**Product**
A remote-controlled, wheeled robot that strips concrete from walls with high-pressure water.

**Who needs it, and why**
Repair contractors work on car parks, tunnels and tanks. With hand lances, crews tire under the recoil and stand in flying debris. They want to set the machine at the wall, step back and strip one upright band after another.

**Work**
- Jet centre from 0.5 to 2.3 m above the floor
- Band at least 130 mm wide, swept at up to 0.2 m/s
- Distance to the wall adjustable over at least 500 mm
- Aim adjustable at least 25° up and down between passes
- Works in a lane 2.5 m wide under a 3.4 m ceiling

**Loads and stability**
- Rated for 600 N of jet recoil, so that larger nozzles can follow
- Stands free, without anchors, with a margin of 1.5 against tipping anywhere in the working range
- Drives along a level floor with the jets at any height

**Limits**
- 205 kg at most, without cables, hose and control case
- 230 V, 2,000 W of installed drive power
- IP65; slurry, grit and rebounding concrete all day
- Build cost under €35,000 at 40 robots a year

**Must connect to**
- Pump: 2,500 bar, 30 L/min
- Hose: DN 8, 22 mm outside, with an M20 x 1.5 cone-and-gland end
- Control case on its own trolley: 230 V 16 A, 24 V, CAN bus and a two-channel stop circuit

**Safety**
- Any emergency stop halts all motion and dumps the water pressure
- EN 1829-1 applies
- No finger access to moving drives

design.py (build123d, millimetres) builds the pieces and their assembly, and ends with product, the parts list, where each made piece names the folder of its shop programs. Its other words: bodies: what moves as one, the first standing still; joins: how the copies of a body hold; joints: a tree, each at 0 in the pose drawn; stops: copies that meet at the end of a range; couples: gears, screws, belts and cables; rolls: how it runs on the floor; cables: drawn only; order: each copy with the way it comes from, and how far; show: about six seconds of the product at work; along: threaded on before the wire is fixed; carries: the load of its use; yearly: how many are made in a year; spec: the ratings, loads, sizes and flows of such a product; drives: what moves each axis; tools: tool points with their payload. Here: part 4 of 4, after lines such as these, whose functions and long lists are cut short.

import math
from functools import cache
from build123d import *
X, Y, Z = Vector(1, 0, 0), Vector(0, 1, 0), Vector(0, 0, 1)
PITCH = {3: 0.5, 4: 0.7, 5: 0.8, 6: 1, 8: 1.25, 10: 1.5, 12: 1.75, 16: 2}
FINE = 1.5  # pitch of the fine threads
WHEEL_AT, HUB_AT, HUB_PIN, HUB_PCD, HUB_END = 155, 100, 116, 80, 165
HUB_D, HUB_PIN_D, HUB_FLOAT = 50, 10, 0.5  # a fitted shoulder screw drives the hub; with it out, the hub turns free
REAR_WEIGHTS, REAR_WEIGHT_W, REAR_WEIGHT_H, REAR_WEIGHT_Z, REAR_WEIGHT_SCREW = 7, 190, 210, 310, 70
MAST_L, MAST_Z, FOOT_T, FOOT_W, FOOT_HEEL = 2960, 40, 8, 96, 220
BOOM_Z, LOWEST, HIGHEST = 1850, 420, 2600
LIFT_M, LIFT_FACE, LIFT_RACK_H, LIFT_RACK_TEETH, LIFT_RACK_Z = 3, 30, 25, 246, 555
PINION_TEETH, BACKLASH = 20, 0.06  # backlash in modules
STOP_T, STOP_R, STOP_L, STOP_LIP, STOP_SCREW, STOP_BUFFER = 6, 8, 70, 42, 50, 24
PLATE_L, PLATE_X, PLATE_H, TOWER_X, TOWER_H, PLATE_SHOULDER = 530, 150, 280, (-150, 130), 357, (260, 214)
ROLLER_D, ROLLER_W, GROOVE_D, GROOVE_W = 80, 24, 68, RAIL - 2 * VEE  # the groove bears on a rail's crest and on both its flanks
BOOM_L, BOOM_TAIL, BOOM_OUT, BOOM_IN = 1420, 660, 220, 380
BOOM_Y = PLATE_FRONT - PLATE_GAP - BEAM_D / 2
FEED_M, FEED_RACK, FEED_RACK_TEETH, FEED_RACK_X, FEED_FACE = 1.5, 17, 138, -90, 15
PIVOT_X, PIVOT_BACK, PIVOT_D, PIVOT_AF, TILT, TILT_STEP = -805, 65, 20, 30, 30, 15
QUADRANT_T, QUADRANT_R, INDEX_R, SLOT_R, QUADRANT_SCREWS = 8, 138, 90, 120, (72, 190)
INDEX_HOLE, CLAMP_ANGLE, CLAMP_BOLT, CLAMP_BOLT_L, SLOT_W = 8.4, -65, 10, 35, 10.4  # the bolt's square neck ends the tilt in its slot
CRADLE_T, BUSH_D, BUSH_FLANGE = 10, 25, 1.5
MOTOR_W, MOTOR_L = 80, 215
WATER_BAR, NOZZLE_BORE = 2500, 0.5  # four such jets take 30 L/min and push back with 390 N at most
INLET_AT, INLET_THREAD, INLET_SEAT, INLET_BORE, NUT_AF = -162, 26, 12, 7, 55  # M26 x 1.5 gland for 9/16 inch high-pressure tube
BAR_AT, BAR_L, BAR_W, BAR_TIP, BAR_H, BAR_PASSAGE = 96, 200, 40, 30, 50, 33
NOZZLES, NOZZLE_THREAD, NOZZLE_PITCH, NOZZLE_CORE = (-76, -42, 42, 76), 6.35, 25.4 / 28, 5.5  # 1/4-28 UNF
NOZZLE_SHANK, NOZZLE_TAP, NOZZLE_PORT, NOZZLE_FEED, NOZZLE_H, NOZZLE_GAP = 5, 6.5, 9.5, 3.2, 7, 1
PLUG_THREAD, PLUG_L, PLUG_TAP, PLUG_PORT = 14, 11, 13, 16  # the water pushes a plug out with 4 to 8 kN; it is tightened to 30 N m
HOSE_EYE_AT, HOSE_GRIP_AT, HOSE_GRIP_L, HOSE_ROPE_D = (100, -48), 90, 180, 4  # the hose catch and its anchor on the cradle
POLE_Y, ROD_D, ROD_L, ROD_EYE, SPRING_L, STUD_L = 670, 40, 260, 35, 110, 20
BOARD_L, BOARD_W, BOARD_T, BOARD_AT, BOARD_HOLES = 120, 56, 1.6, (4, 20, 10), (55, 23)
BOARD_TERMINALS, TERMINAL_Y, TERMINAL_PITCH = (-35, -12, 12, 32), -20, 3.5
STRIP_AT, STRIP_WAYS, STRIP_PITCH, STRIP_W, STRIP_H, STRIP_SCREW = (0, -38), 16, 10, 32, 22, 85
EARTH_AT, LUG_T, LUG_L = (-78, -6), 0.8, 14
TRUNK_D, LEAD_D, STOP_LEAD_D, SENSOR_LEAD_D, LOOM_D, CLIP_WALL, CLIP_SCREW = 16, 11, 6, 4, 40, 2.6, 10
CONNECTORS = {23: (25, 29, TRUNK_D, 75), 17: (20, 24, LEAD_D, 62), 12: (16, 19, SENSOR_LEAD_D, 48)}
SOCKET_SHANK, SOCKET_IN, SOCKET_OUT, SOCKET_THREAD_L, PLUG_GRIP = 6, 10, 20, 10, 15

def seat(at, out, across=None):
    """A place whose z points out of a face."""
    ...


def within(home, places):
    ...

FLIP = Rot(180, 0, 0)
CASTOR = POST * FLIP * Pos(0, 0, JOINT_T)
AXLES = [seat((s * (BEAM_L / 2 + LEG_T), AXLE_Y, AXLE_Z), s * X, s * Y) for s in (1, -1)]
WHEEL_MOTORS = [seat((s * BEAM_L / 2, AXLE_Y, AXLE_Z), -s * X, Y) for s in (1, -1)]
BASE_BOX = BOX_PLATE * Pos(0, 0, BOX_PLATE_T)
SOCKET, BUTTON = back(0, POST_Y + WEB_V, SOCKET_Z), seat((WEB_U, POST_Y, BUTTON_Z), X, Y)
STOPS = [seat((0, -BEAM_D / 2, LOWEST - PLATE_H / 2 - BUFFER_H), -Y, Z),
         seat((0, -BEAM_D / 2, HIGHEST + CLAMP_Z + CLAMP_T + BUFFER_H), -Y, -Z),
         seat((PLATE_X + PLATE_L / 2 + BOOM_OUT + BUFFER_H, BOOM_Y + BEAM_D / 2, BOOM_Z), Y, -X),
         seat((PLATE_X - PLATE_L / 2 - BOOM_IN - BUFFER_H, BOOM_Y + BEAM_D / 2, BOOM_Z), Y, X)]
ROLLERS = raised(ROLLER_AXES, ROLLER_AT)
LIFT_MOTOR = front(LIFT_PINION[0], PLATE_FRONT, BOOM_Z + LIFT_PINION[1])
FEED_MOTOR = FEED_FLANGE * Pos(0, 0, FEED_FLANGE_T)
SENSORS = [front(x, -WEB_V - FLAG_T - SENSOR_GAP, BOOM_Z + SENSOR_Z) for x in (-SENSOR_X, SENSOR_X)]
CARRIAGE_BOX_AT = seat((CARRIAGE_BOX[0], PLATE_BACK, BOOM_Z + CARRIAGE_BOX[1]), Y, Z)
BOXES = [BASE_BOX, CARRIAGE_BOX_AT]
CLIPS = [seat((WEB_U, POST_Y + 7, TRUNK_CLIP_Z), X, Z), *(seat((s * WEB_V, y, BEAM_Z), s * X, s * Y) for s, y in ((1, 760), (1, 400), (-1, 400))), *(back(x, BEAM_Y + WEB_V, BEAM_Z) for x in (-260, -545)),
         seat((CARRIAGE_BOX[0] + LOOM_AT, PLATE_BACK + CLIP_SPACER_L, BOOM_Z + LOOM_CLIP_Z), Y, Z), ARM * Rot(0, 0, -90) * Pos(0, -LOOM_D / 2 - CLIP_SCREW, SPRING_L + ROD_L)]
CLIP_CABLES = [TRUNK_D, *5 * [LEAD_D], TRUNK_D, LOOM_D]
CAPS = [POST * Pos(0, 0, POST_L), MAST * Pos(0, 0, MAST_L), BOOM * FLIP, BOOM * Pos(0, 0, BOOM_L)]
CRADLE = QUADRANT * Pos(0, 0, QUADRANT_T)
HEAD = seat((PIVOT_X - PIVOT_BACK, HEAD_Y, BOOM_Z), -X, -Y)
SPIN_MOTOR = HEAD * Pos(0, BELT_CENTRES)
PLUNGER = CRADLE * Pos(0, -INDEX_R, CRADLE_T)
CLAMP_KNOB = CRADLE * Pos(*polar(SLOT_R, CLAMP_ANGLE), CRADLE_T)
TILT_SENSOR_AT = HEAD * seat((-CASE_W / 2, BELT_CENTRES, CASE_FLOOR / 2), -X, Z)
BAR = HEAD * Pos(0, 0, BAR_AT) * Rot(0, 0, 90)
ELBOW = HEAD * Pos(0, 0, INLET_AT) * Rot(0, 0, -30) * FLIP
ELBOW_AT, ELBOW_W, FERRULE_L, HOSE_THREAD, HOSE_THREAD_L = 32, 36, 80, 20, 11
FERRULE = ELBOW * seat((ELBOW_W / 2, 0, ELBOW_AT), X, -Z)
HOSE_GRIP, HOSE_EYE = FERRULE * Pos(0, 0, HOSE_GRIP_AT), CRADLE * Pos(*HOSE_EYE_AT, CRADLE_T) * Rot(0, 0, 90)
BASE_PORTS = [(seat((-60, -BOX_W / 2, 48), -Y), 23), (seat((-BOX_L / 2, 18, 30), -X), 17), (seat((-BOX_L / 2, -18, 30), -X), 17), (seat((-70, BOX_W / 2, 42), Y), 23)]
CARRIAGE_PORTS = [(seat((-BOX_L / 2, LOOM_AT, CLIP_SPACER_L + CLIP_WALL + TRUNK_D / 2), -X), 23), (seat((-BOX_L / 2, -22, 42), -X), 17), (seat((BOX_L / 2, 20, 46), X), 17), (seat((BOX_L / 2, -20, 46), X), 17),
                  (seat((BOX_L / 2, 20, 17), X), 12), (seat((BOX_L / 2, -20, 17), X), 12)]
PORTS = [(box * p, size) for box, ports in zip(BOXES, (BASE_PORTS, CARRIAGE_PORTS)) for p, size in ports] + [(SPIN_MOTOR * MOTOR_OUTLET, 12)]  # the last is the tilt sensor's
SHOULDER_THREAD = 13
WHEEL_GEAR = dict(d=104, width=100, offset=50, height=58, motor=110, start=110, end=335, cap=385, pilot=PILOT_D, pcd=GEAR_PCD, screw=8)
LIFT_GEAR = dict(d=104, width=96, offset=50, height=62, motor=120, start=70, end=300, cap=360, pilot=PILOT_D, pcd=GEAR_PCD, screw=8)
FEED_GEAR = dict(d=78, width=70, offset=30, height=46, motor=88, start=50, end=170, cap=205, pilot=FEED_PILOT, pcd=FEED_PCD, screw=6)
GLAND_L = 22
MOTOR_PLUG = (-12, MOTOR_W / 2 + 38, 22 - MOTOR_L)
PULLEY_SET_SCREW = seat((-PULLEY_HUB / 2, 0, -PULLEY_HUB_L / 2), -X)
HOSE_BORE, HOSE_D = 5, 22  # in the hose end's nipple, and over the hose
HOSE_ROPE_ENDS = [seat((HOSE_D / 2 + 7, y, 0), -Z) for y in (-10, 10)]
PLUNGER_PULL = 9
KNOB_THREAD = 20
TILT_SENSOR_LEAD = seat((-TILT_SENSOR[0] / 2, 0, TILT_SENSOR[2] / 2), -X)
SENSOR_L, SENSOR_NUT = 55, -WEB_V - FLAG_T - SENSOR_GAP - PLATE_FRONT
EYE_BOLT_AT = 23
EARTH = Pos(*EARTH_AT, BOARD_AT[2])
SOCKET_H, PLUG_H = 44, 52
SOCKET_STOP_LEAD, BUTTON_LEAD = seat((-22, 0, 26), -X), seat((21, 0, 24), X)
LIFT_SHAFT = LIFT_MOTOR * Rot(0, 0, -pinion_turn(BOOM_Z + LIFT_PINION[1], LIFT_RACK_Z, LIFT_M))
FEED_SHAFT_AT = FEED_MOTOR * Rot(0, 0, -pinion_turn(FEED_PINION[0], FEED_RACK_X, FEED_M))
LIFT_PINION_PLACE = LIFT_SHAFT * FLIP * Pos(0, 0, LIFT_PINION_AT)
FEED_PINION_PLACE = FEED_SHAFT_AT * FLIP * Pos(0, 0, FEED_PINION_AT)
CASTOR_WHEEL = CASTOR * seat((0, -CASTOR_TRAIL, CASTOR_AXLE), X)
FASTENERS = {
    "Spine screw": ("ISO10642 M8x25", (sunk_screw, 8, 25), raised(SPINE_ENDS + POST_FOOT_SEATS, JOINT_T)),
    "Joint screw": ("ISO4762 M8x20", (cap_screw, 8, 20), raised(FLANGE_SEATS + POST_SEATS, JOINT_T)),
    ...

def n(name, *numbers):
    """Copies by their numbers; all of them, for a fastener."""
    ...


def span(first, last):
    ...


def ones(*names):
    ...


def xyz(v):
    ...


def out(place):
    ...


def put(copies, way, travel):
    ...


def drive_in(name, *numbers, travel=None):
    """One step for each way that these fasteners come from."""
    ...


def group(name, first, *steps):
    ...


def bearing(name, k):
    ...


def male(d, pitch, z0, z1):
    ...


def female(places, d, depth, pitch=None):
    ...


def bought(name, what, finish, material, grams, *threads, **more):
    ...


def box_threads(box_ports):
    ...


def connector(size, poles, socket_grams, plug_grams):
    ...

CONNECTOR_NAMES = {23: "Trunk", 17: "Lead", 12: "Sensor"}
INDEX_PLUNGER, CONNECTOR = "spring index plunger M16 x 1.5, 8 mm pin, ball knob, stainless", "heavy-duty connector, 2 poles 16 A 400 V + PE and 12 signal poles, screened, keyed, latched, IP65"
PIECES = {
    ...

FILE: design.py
    **bought("Swivel pulley", "timing pulley HTD 5M, 48 teeth, 15 wide, no flanges, bore 20 with keyway", "aluminium", "aluminium", 200),
    **bought("Motor pulley", "timing pulley HTD 5M, 24 teeth, 15 wide, two flanges, bore 19 with keyway", "steel", "steel", 155, *female([PULLEY_SET_SCREW], 4, 6)),
    **bought("Belt", "timing belt HTD 350-5M-15", "black rubber", "rubber", 20),
    **bought("Buffer", "rubber buffer 20 x 20, stud M6 x 6", "black rubber", "rubber", 14, male(6, 1, 0, -STOP_T)),
    **bought("End switch", "inductive switch M12 x 1, PNP, 4 mm, 24 V, IP68, with lock nut", "stainless steel", "stainless steel", 30, male(12, 1, 0, SENSOR_NUT)),
    **bought("Spring joint", "barrel spring mast joint 38 x 110, two studs M10 x 20", "blackened steel", "steel", 480, male(10, 1.5, 0, -STUD_L), male(10, 1.5, SPRING_L, SPRING_L + STUD_L)),
    **bought("Eye bolt", "eye bolt M10 x 20, eye 25", "stainless steel", "stainless steel", 95, male(10, 1.5, 0, -STUD_L)),
    **bought("Long eye bolt", "eye bolt M10 x 30, eye 25", "stainless steel", "stainless steel", 100, male(10, 1.5, 0, -30)),
    **bought("Base box", "die-cast enclosure 220 x 120 x 81, IP66, four socket holes", "#dcd9d4 paint", "aluminium", 1000, *box_threads(BASE_PORTS)),
    **bought("Carriage box", "die-cast enclosure 220 x 120 x 81, IP66, six socket holes", "#b4b2ae paint", "aluminium", 1000, *box_threads(CARRIAGE_PORTS)),
    **bought("Box lid", "lid with seal for enclosure 220 x 120", "#dcd9d4 paint", "aluminium", 370),
    **bought("Terminal strip", "miniature spring terminal strip with fixing flanges, 16 four-conductor ways 10 x 32 x 22, 2.5 mm2, 800 V 24 A", "grey plastic", "PA6 V0", 100),
    **bought("Earth lug", "ring cable lug M4, 2.5 mm2", "nickel", "copper", 1),
    **connector(23, "2 poles 20 A 630 V + PE and 8 signal poles", 65, 115),
    **connector(17, "2 poles 16 A 630 V + PE and 6 signal poles", 35, 60),
    **connector(12, "5 poles 4 A 60 V", 15, 22),
    **bought("Base socket", CONNECTOR, "grey paint", "aluminium", 280),
    **bought("Base plug", CONNECTOR, "grey paint", "aluminium", 260),
    **bought("Stop button", "emergency stop button in a housing, two NC contacts, 24 V 4 A, IP67", "#c0281e plastic", "PC", 150),
    **bought("Trunk clip", "rubber-lined cable clip DIN 3016, 16 mm", "stainless steel", "stainless steel", 12),
    **bought("Lead clip", "rubber-lined cable clip DIN 3016, 11 mm", "stainless steel", "stainless steel", 9),
    **bought("Loom clip", "rubber-lined cable clip DIN 3016, 40 mm", "stainless steel", "stainless steel", 25),
    **bought("Plunger body", INDEX_PLUNGER, "stainless steel", "stainless steel", 55, male(16, FINE, 0, 0.5 - CRADLE_T)),
    **bought("Plunger pin", INDEX_PLUNGER, "black plastic", "stainless steel", 50),
    **bought("Clamp bolt", "cup square bolt DIN 603 M10 x 35, stainless", "stainless steel", "stainless steel", 34, male(CLAMP_BOLT, PITCH[CLAMP_BOLT], -QUADRANT_T - CRADLE_T + 3, -CLAMP_BOLT_L)),
    **bought("Clamp knob", "clamping nut M10 with collar and ball knob, stainless", "black plastic", "stainless steel", 60, *female([Location() * FLIP], CLAMP_BOLT, KNOB_THREAD)),
    **bought("Tilt sensor", "inclinometer, one axis, CANopen, 24 V, IP69K, with lead", "#35302e paint", "aluminium", 75),
    **bought("Elbow", "high-pressure elbow 4000 bar, cone and gland M26 x 1.5 to M20 x 1.5", "stainless steel", "stainless steel 316", 450, male(INLET_THREAD, FINE, 2, -14),
             *female(within(ELBOW, [FERRULE]), HOSE_THREAD, HOSE_THREAD_L, FINE)),
    **bought("Hose end", "swaged end of the DN 8 hose, 3000 bar, cone and gland M20 x 1.5", "stainless steel", "stainless steel 316", 250, male(HOSE_THREAD, FINE, 0, -HOSE_THREAD_L)),
    **bought("Blind grommet", "blind grommet for a 25 mm hole in 2 mm sheet", "black rubber", "rubber EPDM", 3, flexible=True),
    **bought("Hose grip", "hose catch for 20 to 25 mm high-pressure hose: braided stocking with a 4 mm rope loop, 18 kN, stainless", "stainless steel", "stainless steel", 150),
    **bought("Hose eye", "eye nut DIN 582 M10, stainless", "stainless steel", "stainless steel", 90, *female([Location() * FLIP], 10, 10)),
    **bought("Nozzle", "sapphire nozzle 0.5 mm, 3000 bar, 1/4-28 UNF, with 59 degree cone", "stainless steel", "stainless steel 316", 6, male(NOZZLE_THREAD, NOZZLE_PITCH, 0, -NOZZLE_SHANK)),
    **bought("Plug", "high-pressure plug M14 x 1.5 with 59 degree cone, 3000 bar", "stainless steel", "stainless steel 316", 20, male(PLUG_THREAD, FINE, 0, -PLUG_L)),
    **bought("Band clamp", "worm-drive band clamp 280 to 300, 12 wide", "stainless steel", "stainless steel", 90),
    **{name: {"bought": what, "finish": "stainless steel"} for name, (what, *_) in FASTENERS.items()},
}
for name, grams in {"End washer": 19, "Hoop washer": 3, "Hood sleeve": 2, "Wiper sleeve": 2, "Clip spacer": 12, "Hub pin": 45}.items():
    PIECES[name] |= {"material": "stainless steel", "grams": grams}
PIECES["Hub pin"]["threads"] = [male(8, PITCH[8], -HUB_D, -HUB_D - SHOULDER_THREAD)]

SIDES = ("right", "left")
SOCKETS, PLUGS = ([f"{CONNECTOR_NAMES[size]} {half}-{sum(s == size for _, s in PORTS[:k + 1])}" for k, (_, size) in enumerate(PORTS)] for half in ("socket", "plug"))

BODIES = {
    "base": ["Cross beam-1"],
    **{f"{side} wheel": [f"{name}-{k}" for name in ("Axle", "Hub", "Circlip", "Axle key", "Rim", "Tyre", "Hub pin", "Hub pin nut", "End washer", "End screw")]
       + n("Axle bearing inner", 2 * k - 1, 2 * k) + n("Wheel bolt", *span(4 * k - 3, 4 * k)) + n(f"{side.title()} gear output") for k, side in enumerate(SIDES, 1)},
    "castor fork": n("Castor fork"),
    "castor wheel": n("Castor wheel"),
    "carriage": ones("Carriage plate", "Lift gearmotor", "Feed gearmotor", "Feed flange", "Deck", "Hood", "Hood hoop", "Hood clamp", "Carriage box", "Pinion guard") + n("Eccentric pin", *span(1, 8))
    + n("Roller bearing inner", *span(1, 16)) + n("Roller shim", *span(1, 8)) + n("Roller cap", *span(1, 8)) + n("Roller cover", 1, 2) + n("Cover spacer", *span(1, 4)) + n("End switch", 1, 2) + n("Wiper", *span(1, 6)) + n("Roller guard", 1, 2)
    + n("Pole rod", 3) + n("Spring joint", 2) + n("Eye bolt", 2, 3) + n("Box lid", 2) + n("Node board", 2) + n("Terminal strip", 2) + SOCKETS[4:10] + PLUGS[4:10] + n("Loom clip") + n("Trunk clip", 2)
    + [c for name in ("Roller bolt", "Cover screw", "Lift gear screw", "Guard screw", "Feed gear screw", "Feed flange screw", "Deck screw", "Hood sleeve", "Hood screw", "Hoop bolt",
                      "Hoop washer", "Hoop nut", "Arm nut", "Wiper sleeve", "Wiper screw", "Wiper nut", "Clip spacer", "Loom screw") for c in n(name)]
    + n("Feed rack screw", *span(7, 10)) + n("Earth lug", 2) + n("Earth screw", 2) + n("Lid screw", *span(5, 8)) + n("Board screw", *span(7, 12)),
    **{f"roller {k}": n("Roller", k) + n("Roller bearing outer", 2 * k - 1, 2 * k) for k in span(1, 8)},
    "lift pinion": ones("Lift gear output", "Lift key", "Lift pinion") + n("End washer", 3) + n("End screw", 3),
    "feed pinion": ones("Feed gear output", "Feed key", "Feed pinion", "Pinion set screw"),
    "boom": ones("Boom", "Feed rack", "Quadrant", "Pivot pin", "Pivot washer", "Pivot nut") + n("Beam cap", 3, 4) + n("Cap screw", *span(9, 16)) + n("End stop", 3, 4) + n("Buffer", 3, 4)
    + n("Stop screw", *span(5, 8)) + n("Feed rack screw", *span(1, 6)) + n("Head screw", *span(1, 4)),
    "head": ones("Cradle", "Pivot bush", "Plunger body", "Belt case", "Case gasket", "Case lid", "Lid seal", "Swivel body", "Swivel bearing outer", "Bearing spacer", "Front seal", "Rear seal", "Backup ring",
                 "Pressure seal", "Seal O-ring", "Inlet nut", "Elbow", "Hose end", "Hose grip", "Hose eye", "Hose eye screw", "Spin motor", "Belt", "Shroud", "Blind grommet", "Skirt", "Band clamp", "Clamp bolt", "Tilt sensor")
    + n("Thrust bearing outer", 1, 2) + n("Shroud spacer", *span(1, 4)) + n("Head screw", 5, 6, 7) + n("Swivel screw") + n("Motor washer") + n("Motor screw") + n("Shroud screw") + n("Sensor screw") + SOCKETS[10:] + PLUGS[10:],
    "index pin": n("Plunger pin"),
    "clamp knob": n("Clamp knob"),
    "nozzle rotor": ones("Swivel shaft", "Swivel bearing inner", "Seal sleeve", "Pulley key", "Swivel pulley", "Pulley circlip", "Nozzle bar", "Shaft O-ring", "Seal stem") + n("Thrust bearing inner", 1, 2)
    + n("Nozzle", *span(1, 4)) + n("Plug", 1, 2),
    "motor rotor": ones("Spin motor rotor", "Motor pulley", "Pulley set screw") + n("Pulley key", 2),
}

# Screws in tapped holes go in with threadlocker, and the spin motor and the swivel go on with flange sealant; neither stands here as a join
JOINS = [
    *[[f"Axle bearing {part}-{k}", f"{seat_piece}-{(k + 1) // 2}", "press"] for k in span(1, 4) for part, seat_piece in (("inner", "Axle"), ("outer", "Axle housing"))],
    *[[f"Axle seal-{k}", f"Axle housing-{k}", "press"] for k in (1, 2)],
    *[[f"Circlip-{k}", f"Axle-{k}", "snap"] for k in (1, 2)],
    *[[f"Dowel-{k}", "Cross beam-1" if k < 3 else "Mast-1", "press"] for k in span(1, 4)],
    *[[f"Roller bearing outer-{k}", f"Roller-{(k + 1) // 2}", "press"] for k in span(1, 16)],
    *[[f"Wiper nut-{k}", f"Roller cover-{(k + 3) // 4}", "press"] for k in span(1, 8)],
    *[[c, "Swivel shaft-1", "press"] for c in n("Thrust bearing inner", 1, 2) + n("Swivel bearing inner")],
    ["Front seal-1", "Swivel body-1", "press"], ["Rear seal-1", "Backup ring-1", "press"], ["Lid seal-1", "Case lid-1", "press"], ["Pivot bush-1", "Cradle-1", "press"],
    ["Pulley circlip-1", "Swivel shaft-1", "snap"], ["Blind grommet-1", "Shroud-1", "snap"], ["Band clamp-1", "Skirt-1", "clamp"], ["Skirt-1", "Shroud-1", "clamp"],
]


def joint(name, kind, on, moves, place, axis, **more):
    return {"name": name, "type": kind, "on": on, "moves": moves, "at": xyz(place.position), "axis": xyz(axis), **more}


UNLOCKED = {"index pin": PLUNGER_PULL, "clamp knob": 180}
JOINTS = [
    *[joint(f"{side} wheel", "hinge", "base", f"{side} wheel", axle * Pos(0, 0, WHEEL_AT), X) for side, axle in zip(SIDES, AXLES)],
    joint("castor swivel", "hinge", "base", "castor fork", CASTOR, Z),
    joint("castor wheel", "hinge", "castor fork", "castor wheel", CASTOR_WHEEL, X),
    joint("lift", "slide", "base", "carriage", Pos(0, 0, BOOM_Z), Z, range=[LOWEST - BOOM_Z, HIGHEST - BOOM_Z]),  # the controller reads the tilt sensor, and keeps a head that aims down above the left wheel
    joint("lift pinion", "hinge", "carriage", "lift pinion", LIFT_PINION_PLACE, Y),
    *[joint(f"roller {k}", "hinge", "carriage", f"roller {k}", place * Pos(0, 0, ROLLER_W / 2), Y) for k, place in enumerate(ROLLERS, 1)],
    joint("stand-off", "slide", "carriage", "boom", Pos(PLATE_X, BOOM_Y, BOOM_Z), -X, range=[-BOOM_IN, BOOM_OUT]),
    joint("feed pinion", "hinge", "carriage", "feed pinion", FEED_PINION_PLACE, Y),
    joint("tilt", "hinge", "boom", "head", CRADLE, Y, range=[-TILT, TILT], after=UNLOCKED, holds_by=["Plunger pin-1", "Quadrant-1"]),
    joint("index pin", "slide", "head", "index pin", PLUNGER, -Y, range=[0, PLUNGER_PULL]),
    joint("clamp knob", "screw", "head", "clamp knob", CLAMP_KNOB, -Y, range=[0, 12 * 360], pitch=PITCH[CLAMP_BOLT], comes_out=True),
    joint("spin", "hinge", "head", "nozzle rotor", HEAD, -X),  # it is run forward only, which tightens the nozzle bar
    joint("spin motor", "hinge", "head", "motor rotor", SPIN_MOTOR, -X),
]

COUPLES = [
    {"follows": "lift pinion", "drive": "lift", "ratio": math.degrees(2 / (LIFT_M * PINION_TEETH)), "between": ["Lift pinion-1", "Lift rack-1"]},
    {"follows": "feed pinion", "drive": "stand-off", "ratio": -math.degrees(2 / (FEED_M * PINION_TEETH)), "between": ["Feed pinion-1", "Feed rack-1"]},
    {"follows": "spin motor", "drive": "spin", "between": ["Motor pulley-1", "Swivel pulley-1"], "belt": "Belt-1"},
    *[{"follows": f"roller {k}", "drive": "lift" if k < 5 else "stand-off", "between": [f"Roller-{k}", "Mast-1" if k < 5 else "Boom-1"], "friction": True} for k in span(1, 8)],
]


def axle_steps(k):
    way, side = out(AXLES[k - 1]), SIDES[k - 1]
    return [
        put(n(f"{side.title()} leg"), way, 30), *drive_in("Leg screw", *span(4 * k - 3, 4 * k)),
        put(n("Corner bracket", k), -Y, 80), *drive_in("Bracket screw", *span(13 + 4 * k, 16 + 4 * k), 23 + 2 * k, 24 + 2 * k),
        group(f"{side} axle", n("Axle housing", k), put(bearing("Axle bearing", 2 * k - 1), -way, 30), put(bearing("Axle bearing", 2 * k), way, 40), put(n("Axle", k), way, 190),
              put(n("Circlip", k), -way, 85), put(n("Axle seal", k), way, 85), put(n("Axle key", k), AXLES[k - 1].x_axis.direction, 15)),
        put([f"@{side} axle"], way, 100), put(ones(f"{side.title()} gearmotor", f"{side.title()} gear output"), -way, 90), *drive_in("Housing screw", *span(4 * k - 3, 4 * k)),
        put(n("Hub", k), way, 70), *drive_in("Hub pin", k, travel=70), *drive_in("Hub pin nut", k),
        *drive_in("End washer", k), *drive_in("End screw", k), put(n("Rim", k) + n("Tyre", k), way, 80), *drive_in("Wheel bolt", *span(4 * k - 3, 4 * k)),
    ]

def roller_steps(k, *path):
    way = out(ROLLERS[k - 1])
    return [group(f"roller {k}", n("Roller", k), put(bearing("Roller bearing", 2 * k - 1), -way, 20), put(n("Roller shim", k), way, 20), put(bearing("Roller bearing", 2 * k), way, 20), put(n("Eccentric pin", k), -way, 30)),
            {"put": [f"@roller {k}"], "path": [xyz(move) for move in path]}, put(n("Roller cap", k), way, 30), *drive_in("Roller bolt", k)]


def cover_steps(k):
    return [group(f"cover {k}", n("Roller cover", k), *drive_in("Wiper nut", *span(4 * k - 3, 4 * k), travel=5)),
            put(n("Cover spacer", 2 * k - 1, 2 * k), -Y, 20), put([f"@cover {k}"], -Y, 50), *drive_in("Cover screw", 2 * k - 1, 2 * k)]


def port_steps(copies, numbers):
    return [put([copies[k]], out(PORTS[k][0]), 14) for k in numbers]


def box_steps(k, name, numbers):
    way = out(BOXES[k - 1])
    return group(name.lower(), n(name), put(n("Node board", k) + n("Terminal strip", k), way, 70),
                 *drive_in("Board screw", *span(6 * k - 5, 6 * k), travel=70), put(n("Earth lug", k), way, 70), *drive_in("Earth screw", k, travel=70), *port_steps(SOCKETS, numbers),
                 put(n("Box lid", k), way, 20), *drive_in("Lid screw", *span(4 * k - 3, 4 * k)))


def stop_steps(k):
    return [group(f"stop {k}", n("End stop", k), put(n("Buffer", k), STOPS[k - 1].x_axis.direction, 12)), put([f"@stop {k}"], out(STOPS[k - 1]), 20), *drive_in("Stop screw", 2 * k - 1, 2 * k)]


def cap_steps(k):
    return [put(n("Beam cap", k), out(CAPS[k - 1]), 20), *drive_in("Cap screw", *span(4 * k - 3, 4 * k))]


WALL, HOODED_PORTS = -X, span(6, 9)

ORDER = [
    {"put": ["Cross beam-1"]}, *axle_steps(1), *axle_steps(2),
    group("spine", n("Spine"), put(n("Spine flange"), -Y, 20), put(n("Post plate"), Y, 20), *drive_in("Spine screw", *span(1, 8))),
    put(["@spine"], Y, 30), *drive_in("Joint screw", *span(1, 4)),
    group("post", n("Rear post"), put(n("Castor plate"), -Z, 20), *drive_in("Spine screw", *span(9, 12)), put(ones("Castor top", "Castor fork", "Castor wheel"), -Z, 20), *drive_in("Castor bolt"), *cap_steps(1),
          put(ones("Base socket", "Base plug"), Y, 20), put(n("Stop button"), X, 20), *drive_in("Clip screw", *span(7, 10))),
    put(["@post"], Y, 30), *drive_in("Joint screw", *span(5, 8)),
    *[put([copy], Y, 20) for copy in n("Rear weight", *span(1, REAR_WEIGHTS))], *drive_in("Rear weight screw"),
    *drive_in("Dowel", 1, 2), put(n("Mast bracket"), -Y, 30), *drive_in("Bracket screw", *span(1, 8)),
    group("mast", n("Mast"), put(n("Mast foot"), -Z, 20), *drive_in("Foot screw"), *drive_in("Dowel", 3, 4), put(n("Lift rack"), -X, 30), *drive_in("Lift rack screw", travel=100),
          put(n("Switch flag", 1, 2), -Y, 20), *drive_in("Flag screw"), *stop_steps(1)),
    put(["@mast"], -Y, 30), *drive_in("Bracket screw", *span(9, 16)),
    box_steps(2, "Carriage box", span(4, 9)),
    group("feed drive", ones("Feed gearmotor", "Feed gear output"), put(n("Feed flange"), -Y, 50), *drive_in("Feed gear screw"),
          put(n("Feed key"), FEED_SHAFT_AT.x_axis.direction, 10), put(n("Feed pinion"), -Y, 35), *drive_in("Pinion set screw")),
    group("carriage", n("Carriage plate"), put(["@carriage box"], Y, 20), *drive_in("Feed rack screw", *span(7, 10)), put(ones("Lift gearmotor", "Lift gear output"), -Y, 90), *drive_in("Lift gear screw"),
          put(["@feed drive"], Y, 45), *drive_in("Feed flange screw"), put(n("End switch", 1, 2), -Y, 35),
          *[step for k in span(1, 4) for step in roller_steps(k, 50 * Y)], *roller_steps(5, -50 * Y), *roller_steps(6, -50 * Y), *cover_steps(2)),
    put(["@carriage"], Z, MAST_Z + MAST_L - BOOM_Z + PLATE_H),
    put(n("Lift key"), LIFT_SHAFT.x_axis.direction, 5), put(n("Lift pinion"), Y, 40), *drive_in("End washer", 3), *drive_in("End screw", 3),
    put(n("Pinion guard"), -X, 90), put(n("Roller guard", 1, 2), Y, 50), *drive_in("Guard screw"),
    group("boom", n("Boom"), put(n("Feed rack"), Y, 20), *drive_in("Feed rack screw", *span(1, 6)), *cap_steps(3), *cap_steps(4), *stop_steps(3), *stop_steps(4), put(n("Quadrant"), -Y, 20), *drive_in("Head screw", *span(1, 4))),
    {"put": ["@boom"], "path": [[0, 0, 6], [0, -80, 0]]},
    *roller_steps(7, 7 * Z, -60 * Y), *roller_steps(8, 7 * Z, -60 * Y), *cover_steps(1), put(n("Wiper", 3, 4), Z, 10), put(n("Wiper", 5, 6), -Z, 10),
    *port_steps(PLUGS, HOODED_PORTS), put(n("Deck"), Z, 850), *drive_in("Deck screw"), put(n("Hood"), Z, 1050), *drive_in("Hood sleeve", travel=10),
    group("cable arm", n("Hood clamp"), put(n("Spring joint", 2), Y, 25), *drive_in("Arm nut"), put(n("Pole rod", 3), Y, 25), put(n("Eye bolt", 2, 3), Z, 25)),
    put(["@cable arm"], Z, 850), put(n("Hood hoop"), Z, 300), *drive_in("Hood screw"), *drive_in("Hoop bolt"), *drive_in("Hoop washer", travel=14), *drive_in("Hoop nut", travel=14),
    put(n("Wiper", 1), X, 20), put(n("Wiper", 2), -X, 20), *drive_in("Wiper sleeve", travel=10), *drive_in("Wiper screw"), *stop_steps(2), *cap_steps(2),
    group("shaft", n("Swivel shaft"), put(bearing("Thrust bearing", 2), WALL, 165), put(bearing("Thrust bearing", 1), WALL, 150), put(n("Bearing spacer"), -WALL, 60), put(bearing("Swivel bearing", 1), -WALL, 50),
          put(n("Seal stem"), -WALL, 25)),
    group("backup", n("Backup ring"), put(n("Rear seal"), WALL, 15)),
    group("seal", n("Pressure seal"), put(n("Seal O-ring"), -WALL, 6)),
    group("inlet", n("Inlet nut"), put(["@seal"], WALL, 15)),
    group("swivel", n("Swivel body"), put(n("Front seal"), WALL, 15), put(["@shaft"], -WALL, 265), put(["@backup"], -WALL, 80), put(["@inlet"], -WALL, 35),
          put(n("Shaft O-ring"), WALL, 110), put(n("Seal sleeve"), WALL, 140), put(n("Pulley key", 1), HEAD.x_axis.direction, 10)),
    group("spin drive", ones("Spin motor", "Spin motor rotor"), put(n("Pulley key", 2), HEAD.x_axis.direction, 10), put(n("Motor pulley"), WALL, 30), *drive_in("Pulley set screw", travel=12), *port_steps(SOCKETS, [10])),
    group("lid", n("Case lid"), put(n("Lid seal"), WALL, 10)),
    group("bar", n("Nozzle bar"), put(n("Plug", 1), -Z, 15), put(n("Plug", 2), Z, 15), put(n("Nozzle", *span(1, 4)), WALL, 10)),
    group("cradle", n("Cradle"), put(n("Pivot bush"), -Y, 15), put(n("Pivot pin"), -Y, 50), put(ones("Plunger body", "Plunger pin"), -Y, 20), *drive_in("Hose eye screw"), put(n("Hose eye"), -Y, 15)),
    group("head", n("Belt case"), put(["@swivel"], -WALL, 125), *drive_in("Swivel screw", travel=60), put(["@spin drive"], -WALL, 50), *drive_in("Motor washer", travel=10), *drive_in("Motor screw"),
          put(n("Swivel pulley"), WALL, 100), {"put": n("Belt"), "in_place": "wound"},  # the endless belt is hooked over the motor pulley and pushed on to the other
          put(n("Pulley circlip"), WALL, 80), put(n("Case gasket"), WALL, 95), put(["@lid"], WALL, 95), put(["@cradle"], Y, 120), *drive_in("Head screw", 5, 6, 7),
          put(n("Shroud spacer", *span(1, 4)), WALL, 10), put(n("Shroud"), WALL, 45), *drive_in("Shroud screw"), put(["@bar"], WALL, 75), put(n("Skirt"), WALL, 30), put(n("Band clamp"), WALL, 55),
          put(n("Blind grommet"), -WALL, 10), put(n("Elbow"), -WALL, 30), put(n("Hose end"), out(FERRULE), 15), put(n("Hose grip"), out(FERRULE), 15), put(n("Tilt sensor"), Y, 20), *drive_in("Sensor screw")),
    put(["@head"], -Y, 260), *drive_in("Pivot washer"), *drive_in("Pivot nut"), put(n("Clamp bolt"), Y, 40), put(n("Clamp knob"), -Y, 20),
    box_steps(1, "Base box", span(0, 3)), put(n("Box plate"), X, 20), *drive_in("Box plate screw"), put(["@base box"], X, 40), *drive_in("Box screw"),
    put(n("Pole foot"), Z, 20), *drive_in("Pole screw"),
    group("pole", n("Pole rod", 1), put(n("Spring joint", 1), Z, 25), put(n("Pole rod", 2), Z, 25), put(n("Eye bolt", 1), Y, 25)), put(["@pole"], Z, 70), put(n("Long eye bolt"), Y, 35),
    *port_steps(PLUGS, [k for k in range(len(PORTS)) if k not in HOODED_PORTS]),
    put(n("Trunk clip") + n("Lead clip", 1, 2), X, 25), put(n("Lead clip", 3), -X, 25), put(n("Lead clip", 4, 5), Y, 25), *drive_in("Clip screw", *span(1, 6)),
    *drive_in("Clip spacer"), put(n("Trunk clip", 2) + n("Loom clip"), Y, 25), *drive_in("Loom screw"),
]


def cable(d, finish, *stations):
    """Stations are (body, point) or (body, point, direction); without one, the cable runs on smoothly."""
    points = [Vector(s[1]) for s in stations]
    runs = [(b - a).normalized() for a, b in zip(points, points[1:])]
    ways = [Vector(s[2]) if len(s) > 2 else before + after for s, before, after in zip(stations, runs[:1] + runs, runs + runs[-1:])]
    return {"d": d, "finish": finish, "through": [[s[0], xyz(p), xyz(w.normalized())] for s, p, w in zip(stations, points, ways)]}


def via(body, *points, z=0):
    return [(body, Vector(p) + Z * z) for p in points]


def leaves(body, place, inside, outside):
    """A cable's straight way out of a gland or plug, between two heights along its z."""
    return [(body, (place * Pos(0, 0, h)).position, out(place)) for h in (inside, outside)]


def enters(*port):
    return [(body, point, -way) for body, point, way in leaves(*port)[::-1]]


def plug_port(k):
    place, size = PORTS[k]
    length = CONNECTORS[size][3]
    return "base" if k < 4 else "carriage" if k < 10 else "head", place, length - PLUG_GRIP + 1, length + 2


def motor_port(body, place, gear, hand=1):
    return body, place * seat((gear["cap"], hand * gear["offset"], gear["height"]), X), 1, GLAND_L + 3


def clip(k, way):
    return "base" if k < 6 else "carriage", (CLIPS[k] * Pos(0, 0, CLIP_CABLES[k] / 2 + CLIP_WALL)).position, way


LOOM_Y, LOOM_TOP = POLE_Y + ROD_D / 2 + EYE_BOLT_AT + 3, CLIPS[7] * seat((0, 0, LOOM_D / 2 + CLIP_WALL), X)
LOOM_FOOT = ("base", (-28, LOOM_Y + 55, 1085), (-1, 2, 0))
JUMPERS = [("red", "black", "white", "yellow"), ("orange", "red", "grey"), ("red", "white", "black"), ("red", "white", "black")]  # supply and bus, switched output with its own feed, two inputs


def cores(body, box, box_ports):
    """Inside a box, every socket's cores land on the terminal strip; jumpers lead on to the board, and an earth core to the box."""
    def inside(colour, *stations):
        return cable(2, f"{colour} plastic", *[(body, (box * Pos(p)).position, (box * Pos(w)).position - box.position) for p, w in stations])

    def way(k, across):
        return Vector((k - (STRIP_WAYS - 1) / 2) * STRIP_PITCH, STRIP_AT[1] + across, BOARD_AT[2] + STRIP_H + 0.2)

    def arch_to(start, end, height):
        return Vector((start.X + end.X) / 2, (start.Y + end.Y) / 2, height), (end.X - start.X, end.Y - start.Y, 0)

    runs = [inside("green", ((EARTH * Pos(0, LUG_L + 0.2, 2)).position, Y), ((-72, 18, 26), Z), ((-48, -8, 42), (1, -1, 0)), (way(5, 0), -Z))]
    for k, (place, _) in enumerate(box_ports):
        mouth = place.position - out(place) * (SOCKET_IN + 0.2)
        for row, colour in zip((-1, 0, 1), ("brown", "blue", "green")):
            end = way(k if mouth.X < 0 else STRIP_WAYS + 1 - k, 8 * row)
            runs.append(inside(colour, (mouth - 2.2 * row * Z, -out(place)), arch_to(mouth - 35 * out(place), end, 52 + 2 * k - 2.2 * row), (end, -Z)))
    for k, x in enumerate(BOARD_TERMINALS):
        for pole, colour in enumerate(JUMPERS[k]):
            start = way(6 + k, 6 * pole - 9)
            terminal = Vector(BOARD_AT) + (x + TERMINAL_PITCH * (pole - (len(JUMPERS[k]) - 1) / 2), TERMINAL_Y, BOARD_T + 0.2)
            runs.append(inside(colour, (start, Z), arch_to(start, terminal, start.Z + 18 - 2.2 * pole), (terminal, -Z)))
    return runs


# Supply, all from the control case, which stands apart, through the trailing lead and the base connector:
#   drive rail, 230 V 16 A, behind a breaker, a 30 mA type B residual-current device and two contactors, on 2.5 mm2 cores with PE (1.5 mm2 in the motors' leads):
#     wheels 1.1 A each (2.2 peak), lift 3.2 A (5.4), stand-off 0.6 A (1.2), spin 5.5 A (limited to 10). Each motor has its drive built in, so no cable carries a switched phase.
#   control rail, 24 V 3 A, never cut by a stop: both node boards, the five drives' logic and encoders, the end switches and the tilt sensor
#   brake feed, 24 V 1 A, through a contact of the safety relay, on a core of its own to the carriage board's brake terminal
#   CAN bus, 125 kbit/s, a screened pair, ended in the case and by the carriage board's jumper
# The trailing lead has 15 cores, the trunk 11, the loom 8, a motor's lead 7 and the lift's 9; each has an outer screen, clamped all round in its plugs.
# Earth: the connector's housing, each box on its earth screw, and each motor through its lead; the frame through their screws in bare threads.
# Wheel gearmotors: trunk, base box, wheel lead. Lift, stand-off and spin motors: trunk, base box, loom, carriage box, each motor's lead.
# The encoders are absolute, so lift and stand-off know their places at power-up, and their drives stop short of the buffers.
# Lift brake, 24 V 0.8 A, applied when dead: the brake feed and the carriage board's switch in series, through the lift lead; the board reads its switch back.
# End switches: that board's two inputs. Tilt sensor of the head: the spin motor's bus outlet.
# Stops: the button on the rear post, the one on the case and the one on the operator's remote lie in series, in two channels, on the case's safety relay. It opens both
# contactors, cuts the brake feed and opens the pump's dump valve. The base board stays live on the control rail: it watches both channels on its inputs,
# and its switch, fed from that rail, holds the relay's enable until the frame leans 3 degrees, the bus falls silent or the brake's switch sticks.
CABLES = [
    cable(TRUNK_D, "#8a8683 plastic", *leaves("base", SOCKET * Pos(0, 12, SOCKET_H + PLUG_H), 4, 30), *via("base", (65, 1505, 620), (180, 1545, 490), (254, 1560, 240), (345, 1590, 70)),
          ("base", (490, 1570, 9), (1, -0.4, 0)), ("base", (700, 1450, 9), (1, -0.6, 0))),  # trailing lead
    cable(TRUNK_D, "black rubber", *leaves("base", SOCKET * seat((0, -34, 30), -Y), 3, 24), *via("base", (36, 1296, 463), (63, 1265, 416)), clip(0, -Z),
          *via("base", (52, 1238, 270), (90, 1160, 195)), ("base", (94, 1055, 168), -Y), *enters(*plug_port(0))),  # trunk
    cable(STOP_LEAD_D, "black rubber", *leaves("base", BUTTON * BUTTON_LEAD, -8, 3), *enters("base", SOCKET * SOCKET_STOP_LEAD, -8, 3)),  # stop button
    cable(LEAD_D, "#b5482a plastic", *leaves(*plug_port(1)), clip(1, -Y), clip(2, -Y), *via("base", (75, 295, 368), (175, 235, 345), (238, 232, 270), (228, 235, 190), (175, 240, 145), (128, 265, 200), (195, 290, 245),
          (300, 340, 205), (545, 520, 165), (640, 540, 152)), *enters(*motor_port("base", WHEEL_MOTORS[0], WHEEL_GEAR))),  # right wheel
    cable(LEAD_D, "black rubber", *leaves(*plug_port(2)), *via("base", (70, 790, 290), (30, 660, 190), (-45, 560, 250), (-58, 485, 350)), clip(3, -Y), *via("base", (-62, 280, 370), (-140, 195, 370)), clip(4, -X), clip(5, -X),
          *via("base", (-610, 205, 350), (-605, 330, 260), (-580, 480, 185), (-630, 535, 155)), *enters(*motor_port("base", WHEEL_MOTORS[1], WHEEL_GEAR, -1))),  # left wheel
    cable(TRUNK_D, "#8a8683 plastic", *leaves(*plug_port(3)), *via("base", (55, 930, 640), (-40, 810, 700), (-190, 690, 665), (-285, 620, 570), (-240, 650, 470), (-110, 705, 490)), ("base", (0, LOOM_Y, 720), Z),
          ("base", (0, LOOM_Y, 1024), Z), LOOM_FOOT),  # loom, behind the carriage's path, up the pole and through its eye
    cable(LOOM_D, "black rubber", LOOM_FOOT, ("base", (-325, 1110, 1020), (-0.8, 0.2, 0.55)), ("base", (-270, 1205, 1520), (0.4, -0.7, 0.6)),
          *enters("carriage", LOOM_TOP, -10, 25)),  # loom, wrapped, 2.2 m: it hangs from the cable arm's end, behind the cross beam at every height, with its slack on the wall's side of the spine
    cable(TRUNK_D, "#8a8683 plastic", *leaves(*plug_port(4)), clip(6, -Z), *via("carriage", (248, -55, -195), (340, -130, -245), (467, -180, -253), (610, -205, -166), (660, -205, 6), (620, -150, 185), (490, 50, 320),
          (265, 330, 400), z=BOOM_Z), ("carriage", LOOM_TOP.position + 10 * X, -X)),  # loom, from the arm round the boom's tail to its plug
    cable(LEAD_D, "black rubber", *leaves(*plug_port(5)), ("carriage", (173, 26, BOOM_Z - 112), Y), ("carriage", (173, 64, BOOM_Z - 74), Z),
          *via("carriage", (200, 66, 100), (258, 45, 182), (278, 0, 238), (326, -34, 268), z=BOOM_Z), ("carriage", (364, -88, BOOM_Z + 256), (0, -1, -0.4)), ("carriage", (318, -131, BOOM_Z + 240), -X),
          *enters(*motor_port("carriage", LIFT_MOTOR, LIFT_GEAR))),  # lift
    cable(LEAD_D, "black rubber", *leaves(*plug_port(6)), ("carriage", (280, -4, BOOM_Z + 330), X), *enters(*motor_port("carriage", FEED_MOTOR, FEED_GEAR))),  # stand-off
    cable(LEAD_D, "#8a8683 plastic", *leaves(*plug_port(7)), *via("carriage", (178, 45, 322), (200, 120, 280), (240, 135, 195), (275, 80, 158), (281, -20, 157), (255, -110, 158), (150, -165, 157), (45, -197, 143),
          (-15, -222, 85), (-75, -290, 7), z=BOOM_Z), *via("boom", (-155, -330, -20), (-300, -290, 42), (-450, -205, 150), z=BOOM_Z),
          *enters("head", SPIN_MOTOR * Pos(MOTOR_PLUG) * FLIP, 32, 55)),  # spin, with its slack in a loop under the hood
    *[cable(SENSOR_LEAD_D, "black rubber", *leaves(*plug_port(8 + k)), *via("carriage", (205 - 40 * k, -55, 300), (150 - 20 * k, -95, 318 + 10 * k), (70, -128, 322 + 12 * k), z=BOOM_Z),
            *enters("carriage", SENSORS[1 - k], SENSOR_L - 5, SENSOR_L + 3)) for k in (0, 1)],  # end switches
    cable(SENSOR_LEAD_D, "black rubber", *leaves("head", TILT_SENSOR_AT * TILT_SENSOR_LEAD, -6, 3),
          *[("head", (SPIN_MOTOR * Pos(x, 0, z)).position, way) for x, z, way in ((-44, -60, X), (-44, -MOTOR_L - 50, X), (-22, -MOTOR_L - 72, -Y))], *enters(*plug_port(10))),  # tilt sensor
    *cores("base", BASE_BOX, BASE_PORTS), *cores("carriage", CARRIAGE_BOX_AT, CARRIAGE_PORTS),
    cable(HOSE_D, "#8a7468 plastic", *leaves("head", FERRULE, FERRULE_L - 38, HOSE_GRIP_AT + HOSE_GRIP_L), ("base", (-1015, -1560, 125), (-0.1, -0.8, -0.55)),
          ("base", (-1020, -1900, 11), (0.1, -1, 0)), ("base", (-800, -2450, 11), (0.5, -1, 0))),  # water hose, from the pump
    cable(HOSE_ROPE_D, "stainless steel", *leaves("head", HOSE_GRIP * HOSE_ROPE_ENDS[0], -10, 2), *[("head", (HOSE_EYE * Pos(x, 0, EYE_BOLT_AT + z)).position, way) for x, z, way in ((13, 23, Y), (0, 10, -Z), (-13, 23, -Y))],
          *enters("head", HOSE_GRIP * HOSE_ROPE_ENDS[1], -10, 2)),  # the hose catch's rope, closed through its eye and taut: it takes the hose's drag off the couplings, and holds a hose that has come off
]

product = {
    "name": "Wall hydrodemolition robot",
    "yearly": 40,
    "pieces": PIECES,
    "bodies": BODIES,
    "joins": JOINS,
    "joints": JOINTS,
    "couples": COUPLES,
    "stops": [{"joint": "lift", "at": LOWEST - BOOM_Z, "between": ["Carriage plate-1", "Buffer-1"]}, {"joint": "lift", "at": HIGHEST - BOOM_Z, "between": ["Hood clamp-1", "Buffer-2"]},
              {"joint": "stand-off", "at": BOOM_OUT, "between": ["Buffer-3", "Carriage plate-1"]}, {"joint": "stand-off", "at": -BOOM_IN, "between": ["Buffer-4", "Carriage plate-1"]},
              *[{"joint": "tilt", "at": a, "between": ["Clamp bolt-1", "Quadrant-1"]} for a in (-TILT, TILT)]],
    "rolls": {"along": [0, 1, 0], "wheels": [["right wheel", "Tyre-1"], ["left wheel", "Tyre-2"], ["castor wheel", "Castor wheel-1"]]},
    "drives": [
        *[{"joint": f"{side} wheel", "by": ones(f"{side.title()} gearmotor", f"{side.title()} gear output"), "rated": 70, "peak": 120, "speed": 28} for side in SIDES],
        {"joint": "lift", "by": ones("Lift gearmotor", "Lift gear output"), "rated": 1700, "peak": 2800, "speed": 220, "brake": True},
        {"joint": "stand-off", "by": ones("Feed gearmotor", "Feed gear output"), "rated": 1200, "peak": 1800, "speed": 36},
        {"joint": "spin", "by": ones("Spin motor", "Spin motor rotor"), "rated": 7.8, "peak": 17, "speed": 7500},
    ],
    "tools": [{"on": "Nozzle bar-1", "at": xyz((BAR * Pos(0, 0, BAR_H + NOZZLE_H)).position), "payload_kg": 5}],  # the filled hose
    "carries": [{"on": ["Nozzle bar-1"], "newtons": 600, "way": [1, 0, 0]}],  # the frame's rating, one and a half times the jets' reaction
    "cables": CABLES,
    "order": ORDER,
    "show": [
        {"move": {"stand-off": 120, "spin": 360}, "seconds": 0.8},
        {"move": {"lift": -1200, "spin": 2160}, "seconds": 1.8},
        {"move": {"roll": 200, "spin": 2880}, "seconds": 0.8},
        {"move": {"lift": 600, "spin": 5400}, "seconds": 2.2},
        {"move": {"stand-off": -250, "lift": 0}, "seconds": 1},
        {"move": UNLOCKED, "seconds": 0.3},
        {"move": {"tilt": TILT}, "seconds": 0.6},
        {"move": {"index pin": 0, "clamp knob": 0}, "seconds": 0.3},
    ],
    "spec": {"grams": 205000, "volts": 230, "watts": 2000, "ip": 65,
             "loads": [{"in": name, "bar": WATER_BAR} for name in ones("Inlet nut", "Swivel shaft", "Nozzle bar")],
             "flows": [{"of": "water", "bar": WATER_BAR, "in": xyz((FERRULE * Pos(0, 0, 20)).position), "out": xyz((BAR * Pos(NOZZLES[0], 0, BAR_H - 3)).position), "bore": 3}]},
}
